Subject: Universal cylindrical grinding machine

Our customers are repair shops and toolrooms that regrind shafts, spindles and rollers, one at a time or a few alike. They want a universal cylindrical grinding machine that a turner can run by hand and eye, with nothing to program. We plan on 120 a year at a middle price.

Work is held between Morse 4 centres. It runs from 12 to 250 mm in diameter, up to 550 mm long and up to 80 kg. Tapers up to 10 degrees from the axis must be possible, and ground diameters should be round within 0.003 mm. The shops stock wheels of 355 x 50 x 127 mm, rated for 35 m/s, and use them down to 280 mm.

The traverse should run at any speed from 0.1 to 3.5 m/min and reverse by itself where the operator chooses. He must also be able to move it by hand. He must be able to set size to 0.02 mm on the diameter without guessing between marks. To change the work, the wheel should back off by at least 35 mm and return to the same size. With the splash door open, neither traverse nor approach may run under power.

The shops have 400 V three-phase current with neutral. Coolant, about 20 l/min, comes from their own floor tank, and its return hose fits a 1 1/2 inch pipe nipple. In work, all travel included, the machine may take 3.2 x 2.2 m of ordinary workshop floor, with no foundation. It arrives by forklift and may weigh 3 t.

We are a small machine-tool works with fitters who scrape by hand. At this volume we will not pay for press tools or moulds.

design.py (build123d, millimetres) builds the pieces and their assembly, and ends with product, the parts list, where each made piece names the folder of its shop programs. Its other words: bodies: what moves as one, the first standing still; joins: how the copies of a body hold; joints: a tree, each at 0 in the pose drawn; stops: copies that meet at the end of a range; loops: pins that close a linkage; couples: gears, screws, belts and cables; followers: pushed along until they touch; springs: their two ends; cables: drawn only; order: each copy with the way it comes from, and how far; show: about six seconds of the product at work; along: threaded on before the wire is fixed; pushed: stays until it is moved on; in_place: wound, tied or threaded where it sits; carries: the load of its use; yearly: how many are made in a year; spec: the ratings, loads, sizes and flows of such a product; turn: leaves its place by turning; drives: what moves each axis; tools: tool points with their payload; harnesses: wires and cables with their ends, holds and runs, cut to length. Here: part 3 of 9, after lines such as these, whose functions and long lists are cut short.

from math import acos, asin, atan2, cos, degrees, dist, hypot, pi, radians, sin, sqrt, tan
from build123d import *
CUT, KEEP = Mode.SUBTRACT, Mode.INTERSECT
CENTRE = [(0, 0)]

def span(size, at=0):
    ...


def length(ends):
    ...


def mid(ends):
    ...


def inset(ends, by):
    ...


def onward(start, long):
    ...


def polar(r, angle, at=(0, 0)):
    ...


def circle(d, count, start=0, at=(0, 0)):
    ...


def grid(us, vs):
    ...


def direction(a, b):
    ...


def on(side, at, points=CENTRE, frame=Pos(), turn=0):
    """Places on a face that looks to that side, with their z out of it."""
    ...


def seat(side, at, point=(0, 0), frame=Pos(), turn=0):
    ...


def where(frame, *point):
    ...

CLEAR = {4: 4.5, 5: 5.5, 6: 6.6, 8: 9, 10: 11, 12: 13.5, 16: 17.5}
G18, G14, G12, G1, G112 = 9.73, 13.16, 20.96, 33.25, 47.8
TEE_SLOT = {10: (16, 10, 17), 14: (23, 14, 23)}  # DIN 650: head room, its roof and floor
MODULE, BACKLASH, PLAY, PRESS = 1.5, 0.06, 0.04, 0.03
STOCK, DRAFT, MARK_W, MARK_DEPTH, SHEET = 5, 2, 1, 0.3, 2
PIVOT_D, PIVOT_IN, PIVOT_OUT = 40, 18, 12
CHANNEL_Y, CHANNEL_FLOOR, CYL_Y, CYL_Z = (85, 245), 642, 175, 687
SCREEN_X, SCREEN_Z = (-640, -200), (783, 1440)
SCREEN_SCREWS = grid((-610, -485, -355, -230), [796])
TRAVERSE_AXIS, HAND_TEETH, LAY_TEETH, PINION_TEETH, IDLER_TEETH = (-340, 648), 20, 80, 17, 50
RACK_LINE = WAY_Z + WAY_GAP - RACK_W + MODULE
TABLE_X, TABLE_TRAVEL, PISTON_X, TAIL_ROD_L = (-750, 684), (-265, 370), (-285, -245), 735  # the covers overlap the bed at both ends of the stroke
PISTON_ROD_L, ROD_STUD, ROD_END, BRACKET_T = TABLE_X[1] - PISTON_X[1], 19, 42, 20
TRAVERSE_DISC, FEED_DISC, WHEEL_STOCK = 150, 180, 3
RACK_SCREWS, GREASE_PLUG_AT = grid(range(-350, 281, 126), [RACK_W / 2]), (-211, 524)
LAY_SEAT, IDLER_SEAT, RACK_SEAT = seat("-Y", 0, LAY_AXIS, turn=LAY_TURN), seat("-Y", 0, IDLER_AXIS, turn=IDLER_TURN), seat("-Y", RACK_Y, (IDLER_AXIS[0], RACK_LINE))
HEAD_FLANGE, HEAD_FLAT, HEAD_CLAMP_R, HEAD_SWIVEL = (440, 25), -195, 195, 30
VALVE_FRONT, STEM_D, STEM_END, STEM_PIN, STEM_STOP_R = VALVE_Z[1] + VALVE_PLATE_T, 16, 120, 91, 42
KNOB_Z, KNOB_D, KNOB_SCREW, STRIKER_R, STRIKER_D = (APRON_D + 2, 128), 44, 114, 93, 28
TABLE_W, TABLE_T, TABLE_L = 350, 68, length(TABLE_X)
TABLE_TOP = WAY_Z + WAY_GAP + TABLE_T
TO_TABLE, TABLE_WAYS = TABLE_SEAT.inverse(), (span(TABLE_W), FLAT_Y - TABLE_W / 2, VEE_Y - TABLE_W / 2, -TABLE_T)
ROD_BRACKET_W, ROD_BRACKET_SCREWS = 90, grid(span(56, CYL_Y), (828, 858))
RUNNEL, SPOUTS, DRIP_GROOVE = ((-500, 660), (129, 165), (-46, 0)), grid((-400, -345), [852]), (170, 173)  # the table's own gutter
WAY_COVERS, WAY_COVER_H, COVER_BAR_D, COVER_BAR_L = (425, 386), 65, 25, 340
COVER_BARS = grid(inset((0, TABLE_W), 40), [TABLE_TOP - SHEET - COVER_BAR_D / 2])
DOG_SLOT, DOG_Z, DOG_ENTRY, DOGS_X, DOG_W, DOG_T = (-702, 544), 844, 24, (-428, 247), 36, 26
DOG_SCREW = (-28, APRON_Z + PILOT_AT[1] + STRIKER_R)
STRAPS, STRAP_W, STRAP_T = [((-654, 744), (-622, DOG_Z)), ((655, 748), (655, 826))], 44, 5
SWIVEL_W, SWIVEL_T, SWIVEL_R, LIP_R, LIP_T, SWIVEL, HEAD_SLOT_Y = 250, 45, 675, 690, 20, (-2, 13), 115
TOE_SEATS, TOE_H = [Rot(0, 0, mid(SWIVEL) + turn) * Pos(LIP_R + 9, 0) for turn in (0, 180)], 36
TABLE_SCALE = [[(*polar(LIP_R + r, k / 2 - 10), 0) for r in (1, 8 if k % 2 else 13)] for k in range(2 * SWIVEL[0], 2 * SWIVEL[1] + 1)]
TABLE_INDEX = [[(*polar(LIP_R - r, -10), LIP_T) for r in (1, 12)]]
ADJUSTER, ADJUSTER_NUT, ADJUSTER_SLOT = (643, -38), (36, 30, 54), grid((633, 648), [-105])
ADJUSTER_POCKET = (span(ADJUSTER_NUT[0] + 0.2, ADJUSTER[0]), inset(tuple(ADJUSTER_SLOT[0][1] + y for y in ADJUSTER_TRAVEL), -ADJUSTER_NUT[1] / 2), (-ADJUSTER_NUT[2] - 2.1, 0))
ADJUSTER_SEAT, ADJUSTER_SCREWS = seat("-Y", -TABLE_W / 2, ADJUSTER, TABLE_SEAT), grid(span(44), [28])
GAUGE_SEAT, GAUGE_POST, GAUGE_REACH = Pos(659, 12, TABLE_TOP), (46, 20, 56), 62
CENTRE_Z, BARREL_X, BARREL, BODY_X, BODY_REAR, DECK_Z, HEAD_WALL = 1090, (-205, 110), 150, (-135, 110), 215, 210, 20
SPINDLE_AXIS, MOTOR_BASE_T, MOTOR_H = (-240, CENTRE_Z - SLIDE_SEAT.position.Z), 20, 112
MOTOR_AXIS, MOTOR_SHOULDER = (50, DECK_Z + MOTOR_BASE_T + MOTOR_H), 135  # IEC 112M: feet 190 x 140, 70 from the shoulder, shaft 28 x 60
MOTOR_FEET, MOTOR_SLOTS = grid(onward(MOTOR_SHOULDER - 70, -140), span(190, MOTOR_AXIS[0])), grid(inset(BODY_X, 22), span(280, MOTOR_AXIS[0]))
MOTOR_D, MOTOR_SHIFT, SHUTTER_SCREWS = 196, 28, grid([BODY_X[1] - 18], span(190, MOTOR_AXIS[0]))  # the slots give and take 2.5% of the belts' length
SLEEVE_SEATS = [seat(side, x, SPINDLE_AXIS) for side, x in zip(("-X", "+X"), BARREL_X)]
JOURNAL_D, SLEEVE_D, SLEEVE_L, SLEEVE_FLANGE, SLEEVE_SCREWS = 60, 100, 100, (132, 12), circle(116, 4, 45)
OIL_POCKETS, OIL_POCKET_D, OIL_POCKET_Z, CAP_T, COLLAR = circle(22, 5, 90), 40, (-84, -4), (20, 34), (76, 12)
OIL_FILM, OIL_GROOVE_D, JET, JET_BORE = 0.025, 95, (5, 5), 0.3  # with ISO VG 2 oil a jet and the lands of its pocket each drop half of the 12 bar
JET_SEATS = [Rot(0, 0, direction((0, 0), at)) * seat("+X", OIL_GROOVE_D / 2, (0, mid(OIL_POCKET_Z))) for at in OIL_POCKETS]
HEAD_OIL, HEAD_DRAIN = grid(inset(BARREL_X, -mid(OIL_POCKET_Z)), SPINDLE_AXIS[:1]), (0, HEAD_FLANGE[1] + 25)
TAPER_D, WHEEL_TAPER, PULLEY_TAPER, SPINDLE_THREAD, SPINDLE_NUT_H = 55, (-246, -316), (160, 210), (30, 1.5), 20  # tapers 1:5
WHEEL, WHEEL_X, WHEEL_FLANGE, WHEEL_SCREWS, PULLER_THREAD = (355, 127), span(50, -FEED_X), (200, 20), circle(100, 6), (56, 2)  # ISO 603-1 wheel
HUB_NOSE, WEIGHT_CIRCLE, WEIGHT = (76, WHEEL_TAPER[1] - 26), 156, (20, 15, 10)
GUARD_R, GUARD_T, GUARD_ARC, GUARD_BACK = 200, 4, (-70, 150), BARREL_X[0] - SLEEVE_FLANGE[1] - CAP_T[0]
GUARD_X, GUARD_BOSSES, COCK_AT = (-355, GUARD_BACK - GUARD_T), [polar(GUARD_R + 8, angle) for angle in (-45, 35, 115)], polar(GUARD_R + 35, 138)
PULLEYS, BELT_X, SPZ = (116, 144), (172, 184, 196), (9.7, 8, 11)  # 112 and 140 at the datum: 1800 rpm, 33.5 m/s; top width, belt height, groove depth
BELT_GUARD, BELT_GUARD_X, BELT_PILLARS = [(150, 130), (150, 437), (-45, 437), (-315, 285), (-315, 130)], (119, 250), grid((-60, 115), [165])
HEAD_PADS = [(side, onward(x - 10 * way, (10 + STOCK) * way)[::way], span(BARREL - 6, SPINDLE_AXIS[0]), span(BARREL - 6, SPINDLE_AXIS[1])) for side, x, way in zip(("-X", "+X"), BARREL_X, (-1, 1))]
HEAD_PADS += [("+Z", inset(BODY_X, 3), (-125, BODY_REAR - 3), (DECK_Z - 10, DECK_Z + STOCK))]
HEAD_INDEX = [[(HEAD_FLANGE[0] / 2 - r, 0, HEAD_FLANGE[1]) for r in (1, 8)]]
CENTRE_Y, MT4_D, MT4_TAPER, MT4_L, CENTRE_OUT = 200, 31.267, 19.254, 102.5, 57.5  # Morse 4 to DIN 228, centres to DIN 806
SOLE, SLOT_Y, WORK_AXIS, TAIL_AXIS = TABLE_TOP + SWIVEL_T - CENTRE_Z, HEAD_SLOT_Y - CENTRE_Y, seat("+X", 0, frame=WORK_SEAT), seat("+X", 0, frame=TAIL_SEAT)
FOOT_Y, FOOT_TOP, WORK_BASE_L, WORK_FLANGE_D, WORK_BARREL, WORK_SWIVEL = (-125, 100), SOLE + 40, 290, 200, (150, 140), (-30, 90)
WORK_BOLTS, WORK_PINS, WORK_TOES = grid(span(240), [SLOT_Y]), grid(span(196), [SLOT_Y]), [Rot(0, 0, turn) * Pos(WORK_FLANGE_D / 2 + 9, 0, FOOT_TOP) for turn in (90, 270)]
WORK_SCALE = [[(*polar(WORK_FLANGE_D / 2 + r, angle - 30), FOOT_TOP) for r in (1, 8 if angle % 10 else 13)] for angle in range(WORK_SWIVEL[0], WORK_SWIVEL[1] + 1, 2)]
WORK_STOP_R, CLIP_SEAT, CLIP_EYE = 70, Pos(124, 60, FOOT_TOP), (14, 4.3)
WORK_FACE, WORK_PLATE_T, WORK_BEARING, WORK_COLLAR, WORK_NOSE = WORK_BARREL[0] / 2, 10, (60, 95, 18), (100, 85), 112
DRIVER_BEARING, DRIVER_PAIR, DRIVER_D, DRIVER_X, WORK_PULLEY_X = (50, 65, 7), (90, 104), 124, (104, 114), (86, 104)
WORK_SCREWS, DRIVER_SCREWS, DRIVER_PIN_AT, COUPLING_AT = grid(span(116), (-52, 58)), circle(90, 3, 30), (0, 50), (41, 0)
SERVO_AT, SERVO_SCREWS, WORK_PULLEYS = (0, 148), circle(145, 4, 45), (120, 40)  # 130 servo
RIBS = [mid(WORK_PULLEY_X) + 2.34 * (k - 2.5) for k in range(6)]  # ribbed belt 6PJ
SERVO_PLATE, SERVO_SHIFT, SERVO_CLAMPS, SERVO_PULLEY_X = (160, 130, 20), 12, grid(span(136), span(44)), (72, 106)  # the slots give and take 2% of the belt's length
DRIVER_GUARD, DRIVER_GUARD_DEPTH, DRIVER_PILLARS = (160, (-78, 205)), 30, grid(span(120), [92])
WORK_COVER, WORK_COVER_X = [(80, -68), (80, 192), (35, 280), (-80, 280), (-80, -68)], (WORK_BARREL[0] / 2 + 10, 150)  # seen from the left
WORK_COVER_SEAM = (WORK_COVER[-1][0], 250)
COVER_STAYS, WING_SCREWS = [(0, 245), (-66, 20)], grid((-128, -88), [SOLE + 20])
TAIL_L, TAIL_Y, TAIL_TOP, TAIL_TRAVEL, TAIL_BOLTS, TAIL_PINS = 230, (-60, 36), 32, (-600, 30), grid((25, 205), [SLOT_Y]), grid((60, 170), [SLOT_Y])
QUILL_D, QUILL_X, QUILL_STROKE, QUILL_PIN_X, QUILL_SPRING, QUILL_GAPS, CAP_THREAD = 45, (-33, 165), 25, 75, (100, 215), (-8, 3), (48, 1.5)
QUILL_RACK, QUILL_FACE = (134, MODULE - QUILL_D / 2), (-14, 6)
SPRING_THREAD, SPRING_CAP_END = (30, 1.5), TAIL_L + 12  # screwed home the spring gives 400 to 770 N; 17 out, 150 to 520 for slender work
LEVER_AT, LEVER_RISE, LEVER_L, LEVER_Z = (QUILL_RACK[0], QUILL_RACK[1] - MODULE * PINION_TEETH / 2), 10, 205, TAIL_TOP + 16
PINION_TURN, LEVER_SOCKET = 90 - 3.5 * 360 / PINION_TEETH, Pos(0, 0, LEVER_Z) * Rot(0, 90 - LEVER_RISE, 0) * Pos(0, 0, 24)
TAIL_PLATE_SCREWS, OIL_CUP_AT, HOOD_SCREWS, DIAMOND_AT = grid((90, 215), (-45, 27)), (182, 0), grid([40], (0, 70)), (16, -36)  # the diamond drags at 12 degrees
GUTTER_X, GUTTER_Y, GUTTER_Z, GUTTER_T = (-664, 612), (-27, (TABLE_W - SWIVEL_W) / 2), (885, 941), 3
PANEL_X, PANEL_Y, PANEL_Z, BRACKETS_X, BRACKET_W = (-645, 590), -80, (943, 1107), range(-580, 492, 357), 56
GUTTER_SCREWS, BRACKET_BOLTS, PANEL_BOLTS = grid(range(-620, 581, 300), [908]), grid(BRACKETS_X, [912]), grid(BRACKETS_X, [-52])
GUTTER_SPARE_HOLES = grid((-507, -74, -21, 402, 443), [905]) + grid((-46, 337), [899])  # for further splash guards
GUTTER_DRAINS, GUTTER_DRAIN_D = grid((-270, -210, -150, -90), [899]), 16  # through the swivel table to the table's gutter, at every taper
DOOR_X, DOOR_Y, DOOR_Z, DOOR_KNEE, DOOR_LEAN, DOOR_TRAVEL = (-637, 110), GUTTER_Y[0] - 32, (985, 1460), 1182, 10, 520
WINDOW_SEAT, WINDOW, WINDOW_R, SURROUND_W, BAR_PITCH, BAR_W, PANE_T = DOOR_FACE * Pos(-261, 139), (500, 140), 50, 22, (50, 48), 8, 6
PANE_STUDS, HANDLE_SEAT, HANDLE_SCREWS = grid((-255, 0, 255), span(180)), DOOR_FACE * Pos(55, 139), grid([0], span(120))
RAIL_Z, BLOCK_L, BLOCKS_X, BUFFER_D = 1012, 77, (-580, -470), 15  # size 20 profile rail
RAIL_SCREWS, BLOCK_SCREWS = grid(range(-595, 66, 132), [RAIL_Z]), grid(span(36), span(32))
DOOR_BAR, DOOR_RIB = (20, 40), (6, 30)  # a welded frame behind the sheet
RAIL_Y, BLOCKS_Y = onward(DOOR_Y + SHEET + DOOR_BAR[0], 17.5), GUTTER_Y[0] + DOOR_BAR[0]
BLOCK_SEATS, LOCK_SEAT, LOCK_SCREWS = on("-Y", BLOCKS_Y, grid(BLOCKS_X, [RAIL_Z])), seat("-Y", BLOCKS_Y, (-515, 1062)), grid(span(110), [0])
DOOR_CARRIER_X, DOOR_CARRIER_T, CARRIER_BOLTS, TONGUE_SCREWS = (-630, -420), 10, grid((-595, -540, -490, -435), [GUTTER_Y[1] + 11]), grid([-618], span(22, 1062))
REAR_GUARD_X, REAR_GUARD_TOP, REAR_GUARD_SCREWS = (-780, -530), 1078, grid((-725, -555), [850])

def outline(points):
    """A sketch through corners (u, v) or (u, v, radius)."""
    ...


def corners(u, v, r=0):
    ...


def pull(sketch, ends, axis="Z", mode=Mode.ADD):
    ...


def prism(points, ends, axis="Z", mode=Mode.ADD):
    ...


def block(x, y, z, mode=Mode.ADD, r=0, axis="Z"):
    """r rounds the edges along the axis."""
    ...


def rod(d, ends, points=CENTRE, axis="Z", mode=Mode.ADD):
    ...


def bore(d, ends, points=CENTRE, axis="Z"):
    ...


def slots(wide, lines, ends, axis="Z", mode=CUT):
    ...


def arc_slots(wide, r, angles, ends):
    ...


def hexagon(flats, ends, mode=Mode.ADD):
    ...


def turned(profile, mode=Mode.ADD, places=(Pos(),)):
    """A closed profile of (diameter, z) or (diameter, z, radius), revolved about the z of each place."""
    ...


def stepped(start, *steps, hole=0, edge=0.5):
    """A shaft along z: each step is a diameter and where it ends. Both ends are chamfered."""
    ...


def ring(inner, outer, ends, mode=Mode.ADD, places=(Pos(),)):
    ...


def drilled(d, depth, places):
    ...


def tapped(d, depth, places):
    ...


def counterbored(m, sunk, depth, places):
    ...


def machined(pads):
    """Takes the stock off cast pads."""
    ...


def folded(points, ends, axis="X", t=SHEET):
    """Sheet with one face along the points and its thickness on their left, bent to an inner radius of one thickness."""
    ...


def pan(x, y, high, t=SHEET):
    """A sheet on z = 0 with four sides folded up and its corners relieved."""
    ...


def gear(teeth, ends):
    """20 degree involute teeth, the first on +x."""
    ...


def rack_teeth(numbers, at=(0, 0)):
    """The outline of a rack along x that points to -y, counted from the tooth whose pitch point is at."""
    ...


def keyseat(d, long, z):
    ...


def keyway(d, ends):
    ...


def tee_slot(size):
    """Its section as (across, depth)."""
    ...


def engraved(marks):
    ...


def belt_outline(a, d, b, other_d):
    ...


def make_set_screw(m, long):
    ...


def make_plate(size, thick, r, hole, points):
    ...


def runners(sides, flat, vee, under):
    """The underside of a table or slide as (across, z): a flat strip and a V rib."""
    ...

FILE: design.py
def make_reversing_lever():
    with BuildPart() as part:
        pull(belt_outline((0, 0), KNOB_D + 2, (0, STRIKER_R), STRIKER_D + 6), (0, 10))
        bore(STEM_D, (0, 10))
        bore(CLEAR[10], (0, 10), [(0, STRIKER_R)])
        bore(5, 2 * KNOB_D, [(0, 5)], "X")
    return part.part


def make_striker():
    with BuildPart() as part:
        stepped(16, (STRIKER_D, KNOB_Z[0]), (10, KNOB_Z[0] + 24), edge=1)
    return part.part


# Table


def table_hollows():
    for x in (-430, -170, 170, 430):
        block(span(240, x), (-50, 80), (-2 * TABLE_T, -26), CUT, 15)


def table_casting():
    with BuildPart() as part:
        sides, *ways = TABLE_WAYS
        prism([(u, z - STOCK) for u, z in runners(inset(sides, -STOCK), *ways)] + grid(inset(sides, -STOCK)[::-1], [STOCK]), TABLE_L + 2 * STOCK, "X")
        table_hollows()
    return part.part


def dog_slot():
    """Its section, its ends, and its height on the table."""
    return [(deep - TABLE_W / 2, DOG_Z - TABLE_TOP + across) for across, deep in tee_slot(10)], tuple(x - mid(TABLE_X) for x in DOG_SLOT), DOG_Z - TABLE_TOP


def spout_holes():
    return [where(TO_TABLE, x, 0, z)[::2] for x, z in SPOUTS]


def make_table():
    with BuildPart() as part:
        prism(runners(*TABLE_WAYS) + grid(span(-TABLE_W), [0]), TABLE_L, "X")
        table_hollows()
        section, ends, z = dog_slot()
        prism(section, ends, "X", CUT)
        bore(DOG_ENTRY, onward(-TABLE_W / 2, TEE_SLOT[10][2] + 1), grid(ends, [z]), "Y")
        block(*ADJUSTER_POCKET, CUT, 6)
        block(*RUNNEL, CUT, 11)
        bore(G1, (RUNNEL[1][1], TABLE_W / 2), spout_holes(), "Y")
        block(TABLE_L, DRIP_GROOVE, onward(-TABLE_T, 2), CUT)
        bore(PIVOT_D, (-PIVOT_IN, 0))
        bore(24, onward(-TABLE_W / 2, 8), [ADJUSTER], "Y")
        bore(16, (-TABLE_W / 2, 0), [ADJUSTER], "Y")
        counterbored(6, 16, TABLE_T, on("+Y", TABLE_TOP - RACK_LINE, RACK_SCREWS, TO_TABLE * RACK_SEAT))
        tapped(6, 12, on("+Z", 0, ADJUSTER_SCREWS, TO_TABLE * ADJUSTER_SEAT))
        tapped(8, 15, on("-Y", 0, [STRAPS[1][1]], TO_TABLE) + on("+Y", TABLE_W, REAR_GUARD_SCREWS, TO_TABLE) + [TO_TABLE * GAUGE_SEAT * Pos(-12, 0)])
        tapped(10, 20, on("+X", TABLE_X[1], ROD_BRACKET_SCREWS, TO_TABLE))
        tapped(12, 22, TOE_SEATS + on("-X", TABLE_X[0], COVER_BARS, TO_TABLE) + on("+X", TABLE_X[1], COVER_BARS, TO_TABLE))
        engraved(TABLE_SCALE)
    return part.part


def swivel_casting():
    with BuildPart() as part:
        block(2 * (LIP_R + STOCK), SWIVEL_W + 2 * STOCK, inset((0, SWIVEL_T), -STOCK), r=10)
    return part.part


def head_slot():
    return [(HEAD_SLOT_Y - TABLE_W / 2 + across, SWIVEL_T - deep) for across, deep in tee_slot(14)]


def gutter_drains():
    return [where(TO_TABLE, x, 0, z)[::2] for x, z in GUTTER_DRAINS]


def make_swivel_table():
    with BuildPart() as part:
        rod(2 * LIP_R, (0, LIP_T))
        rod(2 * SWIVEL_R, (0, SWIVEL_T))
        block(TABLE_L, SWIVEL_W, (0, SWIVEL_T), KEEP)
        prism(head_slot(), TABLE_L, "X", CUT)
        bore(PIVOT_D, (0, PIVOT_OUT + 2))
        slots(16 + PLAY, [ADJUSTER_SLOT], (0, 12))
        tapped(8, 15, on("-Y", GUTTER_Y[1], GUTTER_SCREWS, TO_TABLE))
        tapped(8, 18, on("+Z", TABLE_TOP + SWIVEL_T, CARRIER_BOLTS, TO_TABLE))
        bore(GUTTER_DRAIN_D, SWIVEL_W, gutter_drains(), "Y")
        engraved(TABLE_INDEX)
    return part.part


def make_toe_clamp():
    with BuildPart() as part:
        prism([(-21, LIP_T), (8, LIP_T), (8, 0), (16, 0), (16, TOE_H), (-21, TOE_H)], 56, "Y")
        bore(CLEAR[12], (0, TOE_H))
    return part.part


def make_swivel_nut():
    with BuildPart() as part:
        block(*ADJUSTER_NUT[:2], onward(-2, -ADJUSTER_NUT[2]), r=7)
        bore(16, ADJUSTER_NUT[1], [(0, ADJUSTER[1])], "Y")
        bore(16, (-20, 0))
    return part.part


def make_swivel_screw():
    with BuildPart() as part:
        stepped(-ADJUSTER_POCKET[1][1] - TABLE_W / 2 + 2, (16, -30), (16 - PLAY, -7.9), (23.5, 0), (12, 34))
    return part.part


def make_swivel_flange():
    with BuildPart() as part:
        prism([(-30, 37, 6), (-30, 20), (-17, -20, 16), (17, -20, 16), (30, 20), (30, 37, 6)], (0, 6))
        bore(12.3, (0, 6))
        bore(CLEAR[6], (0, 6), ADJUSTER_SCREWS)
    return part.part


def make_swivel_knob():
    with BuildPart() as part:
        turned([(12, 6.2), (30, 6.2), (30, 11), (56, 11), (56, 28, 2), (44, 28), (40, 25), (12, 25)])
        bore(6, (0, 28), [(0, 18)], "X")
    return part.part


def make_rod_bracket():
    with BuildPart() as part:
        block(span(ROD_BRACKET_W, CYL_Y), (CYL_Z - 22, TABLE_TOP - 10), (0, BRACKET_T), r=10)
        slots(CLEAR[16], [grid([CYL_Y], onward(CYL_Z, -30))], (0, BRACKET_T))
        bore(CLEAR[10], (0, BRACKET_T), ROD_BRACKET_SCREWS)
    return part.part


def make_way_cover(long):
    with BuildPart() as part:
        pan((0, long), TABLE_W, WAY_COVER_H)
        block((0, SHEET), ROD_BRACKET_W + 6, (8, WAY_COVER_H), CUT)
        bore(CLEAR[12], (0, SHEET), [(y - TABLE_W / 2, TABLE_TOP - z) for y, z in COVER_BARS], "X")
    return part.part


def make_cover_bar():
    with BuildPart() as part:
        stepped(-20, (12, -2), (9.5, 0), (19, 3), (COVER_BAR_D, COVER_BAR_L), edge=1)
        bore(8, COVER_BAR_D, [(0, COVER_BAR_L - 15)], "X")
    return part.part


def make_dog():
    with BuildPart() as part:
        (y, z), tongue = (DOG_SCREW[0], DOG_SCREW[1] - DOG_Z), 4.9
        prism([(0, 22), (-DOG_T, 22), (-DOG_T, z + 15, 6), (y - 16, z + 15), (y - 16, z - 12), (-2, z - 12), (-2, -26), (0, -26), (0, -tongue), (3, -tongue), (3, tongue), (0, tongue)], DOG_W, "X")
        bore(CLEAR[8], (-DOG_T, 3), axis="Y")
        bore(10, DOG_W, [(y, z)], "X")
    return part.part


def make_strap(screws, beyond):
    with BuildPart() as part:
        block((-26, dist(*screws) + beyond), STRAP_W, (0, STRAP_T), r=2)
        bore(CLEAR[8], (0, STRAP_T), grid((0, dist(*screws)), [0]))
    return part.part


def make_gauge_post():
    with BuildPart() as part:
        block(*GAUGE_POST[:2], (0, GAUGE_POST[2]))
        counterbored(8, 9, GAUGE_POST[2], [Pos(-12, 0, GAUGE_POST[2])])
        tapped(8, 16, [Pos(12, 0, GAUGE_POST[2])])
    return part.part


def make_gauge_arm():
    with BuildPart() as part:
        block((-30, GAUGE_REACH + 10), GAUGE_POST[1], (0, 8), r=4)
        slots(CLEAR[8], [grid((-15, 30), [0])], (0, 8))
        bore(CLEAR[6], (0, 8), [(GAUGE_REACH, 0)])
    return part.part


def make_gauge_holder():
    """Takes the 8 stem of a dial gauge, which reads the swivel."""
    with BuildPart() as part:
        block(30, GAUGE_POST[1], (-44, 0))
        bore(8, GAUGE_POST[1], [(0, -30)], "Y")
        bore(6, (0, 15), [(0, -30)], "X")
        tapped(6, 12, [Pos()])
    return part.part


# Wheelhead


def wheelhead_casting():
    """A box on a round foot; its inside is the sump of the spindle oil."""
    with BuildPart() as part:
        (front, back), (low, high) = span(BARREL, SPINDLE_AXIS[0]), span(BARREL, SPINDLE_AXIS[1])
        rod(HEAD_FLANGE[0], (-STOCK, HEAD_FLANGE[1]))
        block(HEAD_FLANGE[0], (-HEAD_FLANGE[0], HEAD_FLAT), (-STOCK, HEAD_FLANGE[1]), CUT)  # clears the table
        prism([(-170, 12), (BODY_REAR, 12), (BODY_REAR, DECK_Z), (front + 10, DECK_Z), (front + 10, low)], BODY_X, "X")
        block(BARREL_X, (front, back), (low, high), r=6, axis="X")
        for _, *spans in HEAD_PADS:
            block(*spans)
        roof, rear = DECK_Z - HEAD_WALL, BODY_REAR - HEAD_WALL
        prism([(-165, 40, 10), (rear, 40, 10), (rear, roof, 10), (-255, roof), (-255, 128, 10)], (BARREL_X[0] + SLEEVE_L, BARREL_X[1] - SLEEVE_L), "X", CUT)
        prism([(-165, 40, 10), (rear, 40, 10), (rear, roof, 10), (-165, roof, 10), (-190, low + 5, 10), (-255, low + 5, 8), (-255, 128, 10)], inset(BODY_X, HEAD_WALL + 4), "X", CUT)
        block(inset(BODY_X, 50), span(200, MOTOR_AXIS[0]), (roof, 2 * DECK_Z), CUT, 20)
        bore(SLEEVE_D - 3 * STOCK, inset(BARREL_X, -STOCK), [SPINDLE_AXIS], "X")
    return part.part

def make_wheelhead():
    with BuildPart() as part:
        add(wheelhead_casting())
        rod(2 * HEAD_FLANGE[0], (-STOCK, 0), mode=CUT)
        machined(HEAD_PADS)
        bore(SLEEVE_D, BARREL_X, [SPINDLE_AXIS], "X")
        bore(PIVOT_D, (0, PIVOT_OUT + 2))
        arc_slots(16.2, HEAD_CLAMP_R, [span(2 * HEAD_SWIVEL, turn) for turn in (0, 180)], (0, HEAD_FLANGE[1]))
        tapped(8, 16, [place for frame in SLEEVE_SEATS for place in on("+Z", 0, SLEEVE_SCREWS, frame)] + on("+X", BODY_X[1], BELT_PILLARS))
        tapped(12, 16, on("+Z", DECK_Z, MOTOR_SLOTS))
        tapped(G14, 10, on("+Z", SPINDLE_AXIS[1] + BARREL / 2, HEAD_OIL) + on("+Y", BODY_REAR, [HEAD_DRAIN]))
        tapped(16, 16, on("+Z", SPINDLE_AXIS[1] + BARREL / 2, [(mid(BODY_X), SPINDLE_AXIS[0] + 55)]))  # for an eye bolt
        bore(6, onward(SPINDLE_AXIS[1], BARREL), HEAD_OIL)
        bore(10, onward(BODY_REAR, -HEAD_WALL - 2), [HEAD_DRAIN], "Y")
        engraved(HEAD_INDEX)
    return part.part


def make_spindle_bearing():
    """Five pockets, each fed from the groove outside through its own screwed-in jet."""
    with BuildPart() as part:
        stepped(-SLEEVE_L, (SLEEVE_D - 0.01, 0), SLEEVE_FLANGE, hole=JOURNAL_D, edge=1)
        ring(OIL_GROOVE_D, SLEEVE_D, span(12, mid(OIL_POCKET_Z)), CUT)
        bore(OIL_POCKET_D, OIL_POCKET_Z, OIL_POCKETS)
        tapped(JET[0], JET[1] + 2, JET_SEATS)
        drilled(2.5, 19, JET_SEATS)
        bore(8, (-SLEEVE_L, SLEEVE_FLANGE[1]), [(0, -41.5)])
        bore(CLEAR[8], (0, SLEEVE_FLANGE[1]), SLEEVE_SCREWS)
    return part.part


def make_oil_jet():
    with BuildPart() as part:
        add(make_set_screw(*JET))
        bore(JET_BORE, (-JET[1], 0))
    return part.part


def make_spindle_cap(thick):
    with BuildPart() as part:
        stepped(0, (SLEEVE_FLANGE[0], thick), hole=JOURNAL_D + 4)
        bore(96, (0, thick - 12))
        bore(80, onward(thick, -8))
        bore(CLEAR[8], (0, thick), SLEEVE_SCREWS)
    return part.part


def make_thrust_ring():
    with BuildPart() as part:
        stepped(COLLAR[1] + PLAY, (COLLAR[0], COLLAR[1] + 4), (96 + PRESS, CAP_T[1] - 12), hole=JOURNAL_D + 1)
    return part.part


def make_lip_seal():
    with BuildPart() as part:
        turned([(80 + PRESS, 0), (80 + PRESS, -8), (76, -8), (76, -2), (66, -2), (64, -7), (JOURNAL_D, -6), (63, 0)])
    return part.part


def cone(taper, z):
    return TAPER_D - (z - taper[0]) / 5 * (1 if taper[1] > taper[0] else -1), z


def make_wheel_spindle():
    with BuildPart() as part:
        journal, (thread, _), (near, far) = JOURNAL_D - 2 * OIL_FILM, SPINDLE_THREAD, onward(BARREL_X[1] + SLEEVE_FLANGE[1], COLLAR[1])
        def end(taper, way):
            steps = [(thread - 3, 0), (thread - 3, 3), (thread, 3), (thread, 23), (thread - 2, 24), (0, 24)]
            return [(journal, taper[0] - 2 * way), (journal - 2, taper[0]), *[cone(taper, z) for z in taper], *[(d, taper[1] + z * way) for d, z in steps]]
        turned(end(WHEEL_TAPER, -1)[::-1] + [(journal, near), (COLLAR[0], near), (COLLAR[0], far), (journal, far)] + end(PULLEY_TAPER, 1))
    return part.part


def make_spindle_nut():
    with BuildPart() as part:
        stepped(0, (50, SPINDLE_NUT_H), hole=SPINDLE_THREAD[0], edge=1)
        drilled(5, 8, on("+Z", SPINDLE_NUT_H, circle(40, 4)))
    return part.part


def make_wheel_hub():
    """The thread in its nose takes the puller."""
    with BuildPart() as part:
        back, floor, (nose_d, nose), seat_d = WHEEL_TAPER[0] - 2, WHEEL_TAPER[1] - 2, HUB_NOSE, WHEEL[1] - 0.1
        turned([cone(WHEEL_TAPER, floor), cone(WHEEL_TAPER, back), (150, back), (WHEEL_FLANGE[0], back - 5), (WHEEL_FLANGE[0], WHEEL_X[1]), (seat_d, WHEEL_X[1]), (seat_d, WHEEL_X[0] + 3),
                (seat_d - 2, WHEEL_X[0] + 2), (nose_d - PLAY, WHEEL_X[0] + 2), (nose_d - PLAY, nose), (PULLER_THREAD[0], nose), (PULLER_THREAD[0], nose + 18), *grid([PULLER_THREAD[0] - PULLER_THREAD[1]], (nose + 18, floor))])
        tapped(8, 18, on("-Z", WHEEL_X[0] + 2, WHEEL_SCREWS))
    return part.part


def make_grinding_wheel():
    with BuildPart() as part:
        ring(*WHEEL[::-1], WHEEL_X)
    return part.part


def make_wheel_flange():
    with BuildPart() as part:
        root, lip, deep = WEIGHT
        stepped(-WHEEL_FLANGE[1], (WHEEL_FLANGE[0], 0), hole=HUB_NOSE[0], edge=1)
        turned([(WEIGHT_CIRCLE - root, -deep), (WEIGHT_CIRCLE + root, -deep), (WEIGHT_CIRCLE + lip, 0), (WEIGHT_CIRCLE - lip, 0)], CUT)
        bore(root + 1, (-deep, 0), [(WEIGHT_CIRCLE / 2, 0)])
        counterbored(8, 8, WHEEL_FLANGE[1], on("+Z", 0, WHEEL_SCREWS))
    return part.part


def make_balance_weight():
    with BuildPart() as part:
        root, lip, deep = WEIGHT
        turned([(6, 0.2 - deep), (root - 0.1, 0.2 - deep), (lip, 0), (6, 0)])
    return part.part


def vee_section(d, deep, z):
    less = 2 * deep * tan(radians(17))
    return [(d, z - SPZ[0] / 2), (d, z + SPZ[0] / 2), *grid([d - 2 * deep], span(less - SPZ[0], z))]


def pulley(d, ends):
    stepped(ends[0], (d, ends[1]))
    turned(vee_section(d, SPZ[2], 0), CUT, [Pos(0, 0, x) for x in BELT_X])


def make_spindle_pulley():
    with BuildPart() as part:
        ends = tuple(z + 2 for z in PULLEY_TAPER)
        pulley(PULLEYS[0], ends)
        turned([cone(PULLEY_TAPER, z) for z in ends] + grid([0], ends[::-1]), CUT)
    return part.part


def make_motor_pulley():
    with BuildPart() as part:
        pulley(PULLEYS[1], inset(BELT_X[::2], -9))
        rod(56, (MOTOR_SHOULDER, BELT_X[0]))
        bore(28, onward(MOTOR_SHOULDER, 80))
        keyway(28, onward(MOTOR_SHOULDER, 80))
        bore(8, (0, 28), [(0, MOTOR_SHOULDER + 12)], "X")
    return part.part


def belt(section, *wheels):
    """The section is drawn as (outward, z) from the wheels' rims."""
    path = belt_outline(*wheels).face().outer_wire()
    outward = (path @ 0 - min(map(Vector, wheels[::2]), key=lambda at: (path @ 0 - at).length)).normalized()
    sweep(Plane(path @ 0, outward, outward.cross(Vector(0, 0, 1))) * outline(section), path)


def make_vee_belt():
    with BuildPart() as part:
        belt([(d / 2, z) for d, z in vee_section(0, SPZ[1], 0)], SPINDLE_AXIS, PULLEYS[0], MOTOR_AXIS, PULLEYS[1])
    return part.part


def make_wheel_motor():
    with BuildPart() as part:
        stepped(-190, (190, -180), (220, -100), (MOTOR_D, 118), (120, MOTOR_SHOULDER - 2), edge=4)
        slots(5, [[polar(r, angle) for r in (90, 108)] for angle in range(-30, 211, 15) if abs(angle) > 20], (-95, 100), mode=Mode.ADD)
        block(226, (-MOTOR_H, 14 - MOTOR_H), (-93, 83))
        block(120, (-MOTOR_H, 0), (-93, 83))
        block((80, 160), 100, (-50, 50), r=6, axis="X")
        bore(12, onward(-MOTOR_H, 14), [(y - MOTOR_AXIS[0], x) for x, y in MOTOR_FEET], "Y")
        bore(30 + PLAY, (-150, MOTOR_SHOULDER))
    return part.part


def make_motor_shaft(d, long, inside):
    with BuildPart() as part:
        stepped(-inside, (d + 2, 0), (d, long))
        keyseat(d, long - 15, long / 2)
    return part.part


def make_motor_base():
    with BuildPart() as part:
        block(BODY_X, span(350, MOTOR_AXIS[0]), (0, MOTOR_BASE_T), r=8)
        slots(15, [grid([x], span(MOTOR_SHIFT, y)) for x, y in MOTOR_SLOTS], (0, MOTOR_BASE_T))
        bore(10, (0, MOTOR_BASE_T), MOTOR_FEET)
        bore(6, (0, MOTOR_BASE_T), SHUTTER_SCREWS)
    return part.part


def make_motor_shutter():
    """Moves with the motor, and covers the slot in the belt guard's back."""
    with BuildPart() as part:
        face, y = BODY_X[1] - 1, MOTOR_AXIS[0]
        folded([(face - 25, 0), (face, 0), (face, MOTOR_H)], span(220, y), "Y")
        block(onward(face, -SHEET), span(MOTOR_D + 2 * MOTOR_SHIFT + 14, y), (20, 2 * MOTOR_H), r=80, axis="X")
        bore(MOTOR_D + 2, onward(face, -SHEET), [(y, MOTOR_H)], "X")
        bore(CLEAR[6], (0, SHEET), SHUTTER_SCREWS)
    return part.part


def guard_side():
    with BuildSketch(mode=Mode.PRIVATE) as side:
        with BuildLine():
            rim = CenterArc((0, 0), GUARD_R + 18, GUARD_ARC[0], length(GUARD_ARC))
            Polyline(rim @ 1, (-70, 60), (-70, -60), rim @ 0)
        make_face()
    pull(side.sketch, (-GUARD_T, 0))


def make_guard_back():
    with BuildPart() as part:
        guard_side()
        slots(44, [[COCK_AT, polar(GUARD_R - 30, direction((0, 0), COCK_AT))]], (-GUARD_T, 0), mode=Mode.ADD)
        for d, points in ((JOURNAL_D + 6, CENTRE), (CLEAR[8], SLEEVE_SCREWS), (21.5, [COCK_AT])):
            bore(d, (-GUARD_T, 0), points)
    return part.part


def make_guard_cover():
    with BuildPart() as part:
        guard_side()
        bore(CLEAR[8], (-GUARD_T, 0), GUARD_BOSSES)
    return part.part


def make_guard_rim():
    with BuildPart() as part:
        revolve(Rot(0, 0, GUARD_ARC[0]) * (Plane.XZ * outline(corners(onward(GUARD_R - GUARD_T, GUARD_T), GUARD_X))), Axis.Z, length(GUARD_ARC))
    return part.part


def make_guard_boss():
    with BuildPart() as part:
        stepped(GUARD_X[0], (16, GUARD_X[1]))
        tapped(8, 18, on("-Z", GUARD_X[0]))
    return part.part


def make_coolant_cock():
    """Bulkhead cock and jointed hose; z runs toward the wheel's middle."""
    with BuildPart() as part:
        out = GUARD_X[1] - mid(WHEEL_X)
        stepped(-36, (13, -14), (G12, 0), (30, out + 14))
        block((-6, 50), 12, onward(out + 14, 6))
        with BuildLine(mode=Mode.PRIVATE) as hose:
            FilletPolyline((0, 0), (30, -25), (30, -90), (18, -125), radius=30)
        path = Pos(0, 0, out) * hose.wire()
        with BuildSketch(Plane(path @ 0, z_dir=path % 0)) as section:
            Circle(8)
        sweep(section.sketch, path)
    return part.part


def make_belt_guard_side(edge=BELT_GUARD, ends=BELT_GUARD_X, stays=BELT_PILLARS):
    with BuildPart() as part:
        (near, far), (rear, low), (front, _) = ends, edge[0], edge[-1]
        folded([(near, low - 2 * SHEET), (far, low - 2 * SHEET), (far, low + 10)], (front, rear), "Y")
        prism(edge, onward(far, -SHEET), "X")
        bore(CLEAR[8], onward(far, -SHEET), stays, "X")
    return part.part


def make_belt_guard_band(edge=BELT_GUARD, ends=BELT_GUARD_X):
    with BuildPart() as part:
        folded([(y, z - SHEET * (z == edge[0][1])) for y, z in edge], (ends[0], ends[1] - SHEET))
        block(onward(ends[1], -2 * SHEET), 1000, onward(edge[0][1], -SHEET), CUT)
    return part.part


def make_belt_guard_back():
    with BuildPart() as part:
        prism(BELT_GUARD, (0, SHEET))
        for wide, mode in ((2 * MOTOR_H, Mode.ADD), (MOTOR_D + 6, CUT)):
            slots(wide, [grid(span(MOTOR_SHIFT, MOTOR_AXIS[0]), MOTOR_AXIS[1:])], (0, SHEET), mode=mode)
        for d, points in ((SLEEVE_FLANGE[0] + 2, [SPINDLE_AXIS]), (CLEAR[8], BELT_PILLARS)):
            bore(d, (0, SHEET), points)
    return part.part


def make_stay(long):
    with BuildPart() as part:
        stepped(-10, (8, -1.5), (6, 0), (20, long))
        tapped(8, 16, on("+Z", long))
        bore(6, 20, [(0, long - 30)], "X")
    return part.part


def make_splash_screen():
    with BuildPart() as part:
        folded([(SCREEN_X[0], 30), (SCREEN_X[0], 0), (SCREEN_X[1], 0), (SCREEN_X[1], 30)], SCREEN_Z, "Z")
        bore(CLEAR[8], (0, SHEET), SCREEN_SCREWS, "Y")
    return part.part


# Workhead and tailstock


def morse_socket(side, mouth):
    turned([(0, 0), (MT4_D, 0), *grid((MT4_D - (MT4_L + 4.5) / MT4_TAPER, 0), [-MT4_L - 4.5])], CUT, on(side, mouth))


def make_dead_centre():
    with BuildPart() as part:
        turned([(0, -MT4_L), (MT4_D - MT4_L / MT4_TAPER, -MT4_L), (MT4_D, 0), (MT4_D, CENTRE_OUT - (MT4_D - 1) * cos(radians(30))), (1, CENTRE_OUT), (0, CENTRE_OUT)])
    return part.part


def foot_holes(bolts, pins):
    bore(CLEAR[12], (SOLE, FOOT_TOP), bolts)
    drilled(14, 22, on("-Z", SOLE, pins))


def make_workhead_base():
    with BuildPart() as part:
        block(WORK_BASE_L, SWIVEL_W, (SOLE, FOOT_TOP))
        foot_holes(WORK_BOLTS, WORK_PINS)
        bore(CLEAR[6], (SOLE, FOOT_TOP), WORK_PINS)  # to drive the pins out
        bore(PIVOT_D, onward(FOOT_TOP, -PIVOT_IN))
        tapped(12, 22, WORK_TOES)
        bore(8, (SOLE, FOOT_TOP), [(WORK_STOP_R, 0)])
        tapped(5, 10, [CLIP_SEAT])
        tapped(8, 14, on("-Y", FOOT_Y[0], WING_SCREWS))
        engraved(WORK_SCALE)
    return part.part


def workhead_casting(stock=WHEEL_STOCK):
    with BuildPart() as part:
        turned([(0, FOOT_TOP - stock), (WORK_FLANGE_D + 2 * stock, FOOT_TOP - stock), (WORK_FLANGE_D + 2 * stock, FOOT_TOP + LIP_T + stock), (120, FOOT_TOP + LIP_T + stock), (120, -60), (0, -60)])
        block(WORK_BARREL[0] + 2 * stock, WORK_BARREL[1], WORK_BARREL[1], r=10, axis="X")
        bore(86, 2 * WORK_BARREL[0], axis="X")
        bore(72, (FOOT_TOP + 30, 0))
    return part.part


def make_workhead():
    with BuildPart() as part:
        add(workhead_casting(0))
        bore(PIVOT_D, onward(FOOT_TOP, PIVOT_OUT + 2))
        arc_slots(8 + PLAY, WORK_STOP_R, [(-WORK_SWIVEL[1], -WORK_SWIVEL[0])], onward(FOOT_TOP, 7))
        drilled(2, 2, [Rot(0, 0, -30) * seat("+X", WORK_FLANGE_D / 2, (0, FOOT_TOP + 3))])  # index of the scale
        for side, x, way in zip(("-X", "+X"), span(WORK_BARREL[0]), (1, -1)):
            bore(WORK_BEARING[1], onward(x, way * WORK_BEARING[2]), axis="X")
            tapped(8, 14, on(side, x, WORK_SCREWS))
        bore(8, (-WORK_BARREL[1], 0), axis="Y")
    return part.part


def make_work_spindle():
    with BuildPart() as part:
        journal, nose = WORK_BEARING[0], DRIVER_BEARING[0]
        stepped(-WORK_FACE - 14, (journal, -WORK_FACE), (journal - 3, 4 - WORK_FACE), (journal, WORK_FACE), (69, WORK_FACE + 2), WORK_COLLAR, (nose + 4, DRIVER_PAIR[0]), (nose, WORK_NOSE), hole=24)
        ring(nose - 3, nose, onward(DRIVER_PAIR[1], 2.2), CUT)
        morse_socket("+Z", WORK_NOSE)
        bore(8, (WORK_FACE, WORK_COLLAR[1]), [COUPLING_AT])
    return part.part


def make_work_spacer():
    with BuildPart() as part:
        near, far = inset(span(WORK_BARREL[0]), WORK_BEARING[2])  # as long as the land between the outer rings: the pair keeps its preload
        stepped(near, (69, near + 4), (80, far - 4), (69, far), hole=WORK_BEARING[0] + 0.2)
        bore(8.2, (-WORK_BEARING[0], 0), axis="X")  # for the lock screw
    return part.part


def make_work_front_plate():
    with BuildPart() as part:
        add(make_plate(DRIVER_GUARD, WORK_PLATE_T, 4, CLEAR[8], WORK_SCREWS))
        bore(WORK_COLLAR[0] + 2, (0, WORK_PLATE_T))
        bore(6, (0, WORK_PLATE_T), DRIVER_PILLARS)
        for wide, points in ((WORK_PULLEYS[1] + 6, CENTRE), (CLEAR[8], SERVO_CLAMPS)):
            slots(wide, [grid([u], span(SERVO_SHIFT, SERVO_AT[1] + v)) for u, v in points], (0, WORK_PLATE_T))
    return part.part


def make_work_back_plate():
    with BuildPart() as part:
        prism(WORK_COVER, (0, WORK_PLATE_T))
        prism([(u, v + SERVO_AT[1] + SERVO_SHIFT / 2 * (1 if v > 0 else -1)) for u, v in circle(134 / cos(radians(22.5)), 8, 22.5)], (0, WORK_PLATE_T), mode=CUT)
        for d, points in ((84, CENTRE), (CLEAR[8], WORK_SCREWS), (8, COVER_STAYS)):
            bore(d, (0, WORK_PLATE_T), points)
    return part.part


def make_driver_plate():
    with BuildPart() as part:
        stepped(DRIVER_X[0], (DRIVER_D, DRIVER_X[1]), hole=DRIVER_BEARING[0] + 1)
        bore(DRIVER_BEARING[1] - 3.5, onward(DRIVER_X[0], 3))
        for d, points in ((CLEAR[6], DRIVER_SCREWS), (10, [DRIVER_PIN_AT]), (CLEAR[8], [COUPLING_AT])):
            bore(d, DRIVER_X, points)
    return part.part


def make_driver_guard():
    with BuildPart() as part:
        pan(*DRIVER_GUARD, DRIVER_GUARD_DEPTH + SHEET - 1)
        bore(DRIVER_D + 3, (0, SHEET))
        bore(CLEAR[6], (0, SHEET), DRIVER_PILLARS)
    return part.part


def make_servo_plate():
    """Slides on the front plate to tension the belt."""
    with BuildPart() as part:
        add(make_plate(SERVO_PLATE[:2], SERVO_PLATE[2], 6, 8, SERVO_SCREWS + SERVO_CLAMPS))
        bore(110.3, (0, SERVO_PLATE[2]))
    return part.part


def ribbed(d):
    return [(d - 2 * deep, z + half) for z in RIBS for half, deep in ((-1.1, 0), (-0.5, 1.65), (0.5, 1.65), (1.1, 0))]


def ribbed_pulley(d, hole, ends):
    turned([(hole, ends[0]), (d, ends[0]), *ribbed(d), (d, ends[1]), (hole, ends[1])])


def make_work_pulley():
    with BuildPart() as part:
        ribbed_pulley(WORK_PULLEYS[0], DRIVER_BEARING[1] - 3.5, WORK_PULLEY_X)
        for d, ends, points in ((DRIVER_BEARING[1], DRIVER_PAIR, CENTRE), (6, WORK_PULLEY_X, DRIVER_SCREWS), (CLEAR[8], WORK_PULLEY_X, [COUPLING_AT])):
            bore(d, ends, points)
    return part.part


def make_servo_pulley():
    with BuildPart() as part:
        ribbed_pulley(WORK_PULLEYS[1], 22, SERVO_PULLEY_X)
        keyway(22, SERVO_PULLEY_X)
        bore(6, (0, 20), [(0, SERVO_PULLEY_X[0] + 9)], "X")
    return part.part


def make_ribbed_belt():
    with BuildPart() as part:
        belt([(d / 2, z) for d, z in ribbed(0) + grid([4], inset((RIBS[0], RIBS[-1]), -1.1)[::-1])], (0, 0), WORK_PULLEYS[0], SERVO_AT, WORK_PULLEYS[1])
    return part.part


def make_servo_motor():
    with BuildPart() as part:
        block(130, 130, (-12, 0), r=8)
        prism(circle(130 / cos(radians(22.5)), 8, 22.5), (-150, -12))
        rod(110, (-185, 6))
        block(40, (60, 85), (-115, -35))
        bore(CLEAR[8], (-12, 0), SERVO_SCREWS)
        bore(24 + PLAY, (-140, 6))
    return part.part


def make_work_cover_back():
    with BuildPart() as part:
        (near, far), (y, top), low = WORK_COVER_X, WORK_COVER_SEAM, WORK_COVER[0][1] - SHEET
        prism([(near, low), (far - SHEET, low, SHEET + 0.5), (far - SHEET, top), (near, top)], onward(y, SHEET), "Y")
    return part.part


def make_cable_clip():
    with BuildPart() as part:
        block((-6, CLIP_EYE[0]), 12, (0, 1))
        rod(2 * CLIP_EYE[1] - 0.2, 12, [CLIP_EYE], "Y")
        bore(6.4, 12, [CLIP_EYE], "Y")
        bore(CLEAR[5], (0, 1))
    return part.part


def make_splash_wing():
    with BuildPart() as part:
        block(onward(-WORK_BASE_L / 2, 78), (SOLE + 4, -76), (0, SHEET), r=2)
        bore(CLEAR[8], (0, SHEET), WING_SCREWS)
    return part.part


def tailstock_casting(stock=WHEEL_STOCK):
    with BuildPart() as part:
        (front, rear), (near, far) = FOOT_Y, TAIL_Y
        prism([(front, SOLE - stock), (rear, SOLE - stock), (rear, FOOT_TOP), (far, FOOT_TOP, 8), (far, TAIL_TOP + stock), (near, TAIL_TOP + stock), (near, FOOT_TOP, 8), (front, FOOT_TOP)], (0, TAIL_L), "X")
        block(inset((0, TAIL_L), 28), (near + 25, rear), (FOOT_TOP - 14, -50), CUT, 12, "Y")
    return part.part


def make_tailstock():
    with BuildPart() as part:
        add(tailstock_casting(0))
        foot_holes(TAIL_BOLTS, TAIL_PINS)
        bore(QUILL_D, (0, TAIL_L), axis="X")
        bore(CAP_THREAD[0], onward(TAIL_L, -34), axis="X")
        bore(30, (-14, TAIL_TOP), [LEVER_AT])
        drilled(16, 22, on("+Z", -14, [LEVER_AT]))
        bore(6, (0, TAIL_TOP), [(QUILL_PIN_X, 0)])
        bore(8, (0, TAIL_TOP), [OIL_CUP_AT])
        tapped(6, 12, on("+Z", TAIL_TOP, TAIL_PLATE_SCREWS) + on("-Y", TAIL_Y[0], HOOD_SCREWS[:1]))
        tapped(8, 16, on("+Z", TAIL_TOP, [(HOOD_SCREWS[1][0], TAIL_Y[0] + 10)]))
        tapped(10, 16, on("+Y", TAIL_Y[1], [DIAMOND_AT]))
    return part.part


def make_quill():
    with BuildPart() as part:
        with BuildPart(mode=Mode.PRIVATE) as barrel:
            stepped(QUILL_X[0], (QUILL_D - PRESS, QUILL_X[1]), hole=14, edge=1)
            morse_socket("-Z", QUILL_X[0])
            bore(26, (QUILL_SPRING[0], QUILL_X[1]))
        add(Rot(0, 90, 0) * barrel.part)
        teeth = rack_teeth(QUILL_GAPS, QUILL_RACK)
        prism(teeth + grid((teeth[-1][0], teeth[0][0]), [-QUILL_D]), QUILL_D, mode=CUT)
        slots(6 + PLAY, [grid(onward(QUILL_PIN_X, -QUILL_STROKE), [0])], onward(QUILL_D / 2, -4))
    return part.part


def make_spring_cap():
    with BuildPart() as part:
        stepped(QUILL_X[1] + QUILL_STROKE, (QUILL_D - 1, TAIL_L - 28), (CAP_THREAD[0], TAIL_L - 3), (QUILL_D, TAIL_L), (60, SPRING_CAP_END), hole=SPRING_THREAD[0], edge=1)
        bore(SPRING_THREAD[0] + 1, (0, QUILL_SPRING[1] - 2))
        drilled(5, 8, on("+Z", SPRING_CAP_END, circle(48, 2)))
    return part.part


def make_spring_screw():
    with BuildPart() as part:
        stepped(QUILL_SPRING[1] - 20, (16, QUILL_SPRING[1]), (SPRING_THREAD[0], SPRING_CAP_END - 3), (SPRING_THREAD[0] - 3, SPRING_CAP_END), (42, SPRING_CAP_END + 12), hole=11, edge=1)
        drilled(5, 8, on("+Z", SPRING_CAP_END + 12, circle(30, 2)))
    return part.part


def make_quill_pinion():
    with BuildPart() as part:
        stepped(-34, (16 - PLAY, -14), (20, 20), (30 - PLAY, TAIL_TOP - 0.1), (16, LEVER_Z + 8))
        gear(PINION_TEETH, QUILL_FACE)
        drilled(5, 20, [Rot(0, 0, -PINION_TURN) * seat("+Y", 9, (0, LEVER_Z))])
    return part.part


def make_quill_hub():
    with BuildPart() as part:
        turned([(0, TAIL_TOP + 4.2), (45, TAIL_TOP + 4.2), (45, LEVER_Z + 16, 5), (0, LEVER_Z + 16)])
        bore(16, (0, LEVER_Z + 10))
        bore(5, 46, [(0, LEVER_Z)], "Y")
        drilled(10, 19, [LEVER_SOCKET])
    return part.part


def make_tailstock_plate():
    with BuildPart() as part:
        block((56, TAIL_L + 20), inset(TAIL_Y, -2), (0, 4), r=4)
        for d, points in ((16.5, [LEVER_AT]), (CLEAR[8], [OIL_CUP_AT]), (CLEAR[6], TAIL_PLATE_SCREWS)):
            bore(d, (0, 4), points)
    return part.part


def make_hood_post():
    with BuildPart() as part:
        stepped(-14, (8, -2), (6, 0), (20, HOOD_SCREWS[1][1] - TAIL_TOP + 12))
        bore(6, 20, [(0, HOOD_SCREWS[1][1] - TAIL_TOP)], "Y")
    return part.part


def make_quill_hood():
    with BuildPart() as part:
        folded([(TAIL_Y[0], -30), (TAIL_Y[0], 100), (-5, 100)], (-120, 52))
        bore(CLEAR[6], onward(TAIL_Y[0], -SHEET), HOOD_SCREWS, "Y")
        block((-62, 26), onward(TAIL_Y[0], -SHEET), (-60, TAIL_TOP), CUT, 14, "Y")  # shows the quill's nose
    return part.part


def make_oil_cup():
    with BuildPart() as part:
        stepped(-11, (8, 0), (12, 22), (22, 48), edge=1.5)
    return part.part


def make_diamond():
    with BuildPart() as part:
        turned([(0, -14), (10, -14), (10, 0), (12, 0), (12, 7), (0, 14)])
        hexagon(14, (0, 6))
    return part.part


# Guards


def make_gutter():
    with BuildPart() as part:
        (front, rear), (low, high) = GUTTER_Y, GUTTER_Z
        folded([(front, high), (front, low), (rear, low), (rear, TABLE_TOP + SWIVEL_T - 2)], GUTTER_X, t=GUTTER_T)
        bore(CLEAR[8], (0, rear), GUTTER_SCREWS, "Y")
        bore(CLEAR[8], (front, 0), BRACKET_BOLTS + CARRIER_BOLTS, "Y")
        bore(CLEAR[5], (front, 0), GUTTER_SPARE_HOLES, "Y")
        bore(GUTTER_DRAIN_D, (0, rear), GUTTER_DRAINS, "Y")
    return part.part


def make_gutter_end():
    with BuildPart() as part:
        block((GUTTER_Y[0], GUTTER_Y[1] - 0.5), (GUTTER_Z[0], TABLE_TOP + SWIVEL_T), (0, GUTTER_T), r=GUTTER_T)
    return part.part


def make_panel_bracket():
    with BuildPart() as part:
        face, top, low, side = GUTTER_Y[0], PANEL_Z[0], GUTTER_Z[0] + 6, BRACKET_W / 2 + 2 * GUTTER_T
        folded([(side, PANEL_Y), (side, face), (-BRACKET_W / 2, face)], (low, top - 2 * GUTTER_T), "Z", GUTTER_T)
        prism([(PANEL_Y, top - 10), (PANEL_Y, low), (face - 12, low)], 2 * BRACKET_W, "X", CUT)
        folded([(face, low), (face, top), (PANEL_Y - 2, top)], BRACKET_W, t=GUTTER_T)
        bore(CLEAR[8], (face - GUTTER_T, face), [(0, BRACKET_BOLTS[0][1])], "Y")
        bore(CLEAR[6], onward(top, -GUTTER_T), [(0, PANEL_BOLTS[0][1])])
    return part.part


def make_splash_panel():
    with BuildPart() as part:
        low, high = PANEL_Z
        folded([(PANEL_Y + 16, high), (PANEL_Y, high), (PANEL_Y, low), (GUTTER_Y[0] + 10, low)], PANEL_X)
        bore(CLEAR[6], onward(low, SHEET), PANEL_BOLTS)
    return part.part


def make_door_carrier():
    """A bent plate, screwed down on the swivel table."""
    with BuildPart() as part:
        (front, back), (low, high), toe, top = onward(BLOCKS_Y + GUTTER_T, DOOR_CARRIER_T), onward(TABLE_TOP + SWIVEL_T, DOOR_CARRIER_T), GUTTER_Y[1] + 23, 1088
        prism([(front, top), (front, low, 2.5 * DOOR_CARRIER_T), (toe, low), (toe, high), (back, high, 1.5 * DOOR_CARRIER_T), (back, top)], DOOR_CARRIER_X, "X")
        bore(CLEAR[5], (front, back), [where(frame, *point)[::2] for frame, points in (*grid(BLOCK_SEATS, [BLOCK_SCREWS]), (LOCK_SEAT, LOCK_SCREWS)) for point in points], "Y")
        bore(22, (front, back), [where(LOCK_SEAT, 0, 0)[::2]], "Y")
        bore(CLEAR[8], (low, high), CARRIER_BOLTS)
    return part.part


def make_door_bar():
    with BuildPart() as part:
        deep = onward(DOOR_Y + SHEET, DOOR_BAR[0])
        block(inset(DOOR_X, DOOR_RIB[0]), deep, span(DOOR_BAR[1], RAIL_Z))
        bore(CLEAR[6], deep, RAIL_SCREWS, "Y")
    return part.part


def make_door_rib():
    with BuildPart() as part:
        y, knee, top = DOOR_Y + SHEET, DOOR_KNEE - SHEET * tan(radians(DOOR_LEAN / 2)), DOOR_Z[1] - 10
        edge = [(y, RAIL_Z - DOOR_BAR[1] / 2), (y, knee), (y + (top - knee) * tan(radians(DOOR_LEAN)), top)]
        prism(edge + [(edge[2][0] + 16, top), (y + DOOR_RIB[1], knee), (y + DOOR_RIB[1], RAIL_Z + 50), *grid([y + DOOR_BAR[0] - 1], span(-DOOR_BAR[1], RAIL_Z))], (0, DOOR_RIB[0]))
    return part.part


def make_tongue_pad():
    with BuildPart() as part:
        block(span(22, TONGUE_SCREWS[0][0]), span(38, mid([z for _, z in TONGUE_SCREWS])), (0, DOOR_BAR[0]))
        bore(CLEAR[6], (0, DOOR_BAR[0]), TONGUE_SCREWS)
    return part.part


def make_door():
    with BuildPart() as part:
        top = (DOOR_Y + (DOOR_Z[1] - DOOR_KNEE) * tan(radians(DOOR_LEAN)), DOOR_Z[1])
        folded([polar(25, -DOOR_LEAN, top), top, (DOOR_Y, DOOR_KNEE), (DOOR_Y, DOOR_Z[0])], DOOR_X)
        with BuildSketch(mode=Mode.PRIVATE) as lights:
            with GridLocations(*BAR_PITCH, 10, 4):
                Rectangle(*[pitch - BAR_W for pitch in BAR_PITCH])
            RectangleRounded(*WINDOW, WINDOW_R, mode=KEEP)
        extrude(WINDOW_SEAT * lights.sketch, 2 * SHEET, both=True, mode=CUT)
        drilled(CLEAR[6], 2 * SHEET, on("+Z", 1, HANDLE_SCREWS, HANDLE_SEAT))
        bore(CLEAR[6], onward(DOOR_Y, SHEET), RAIL_SCREWS + TONGUE_SCREWS, "Y")
    return part.part
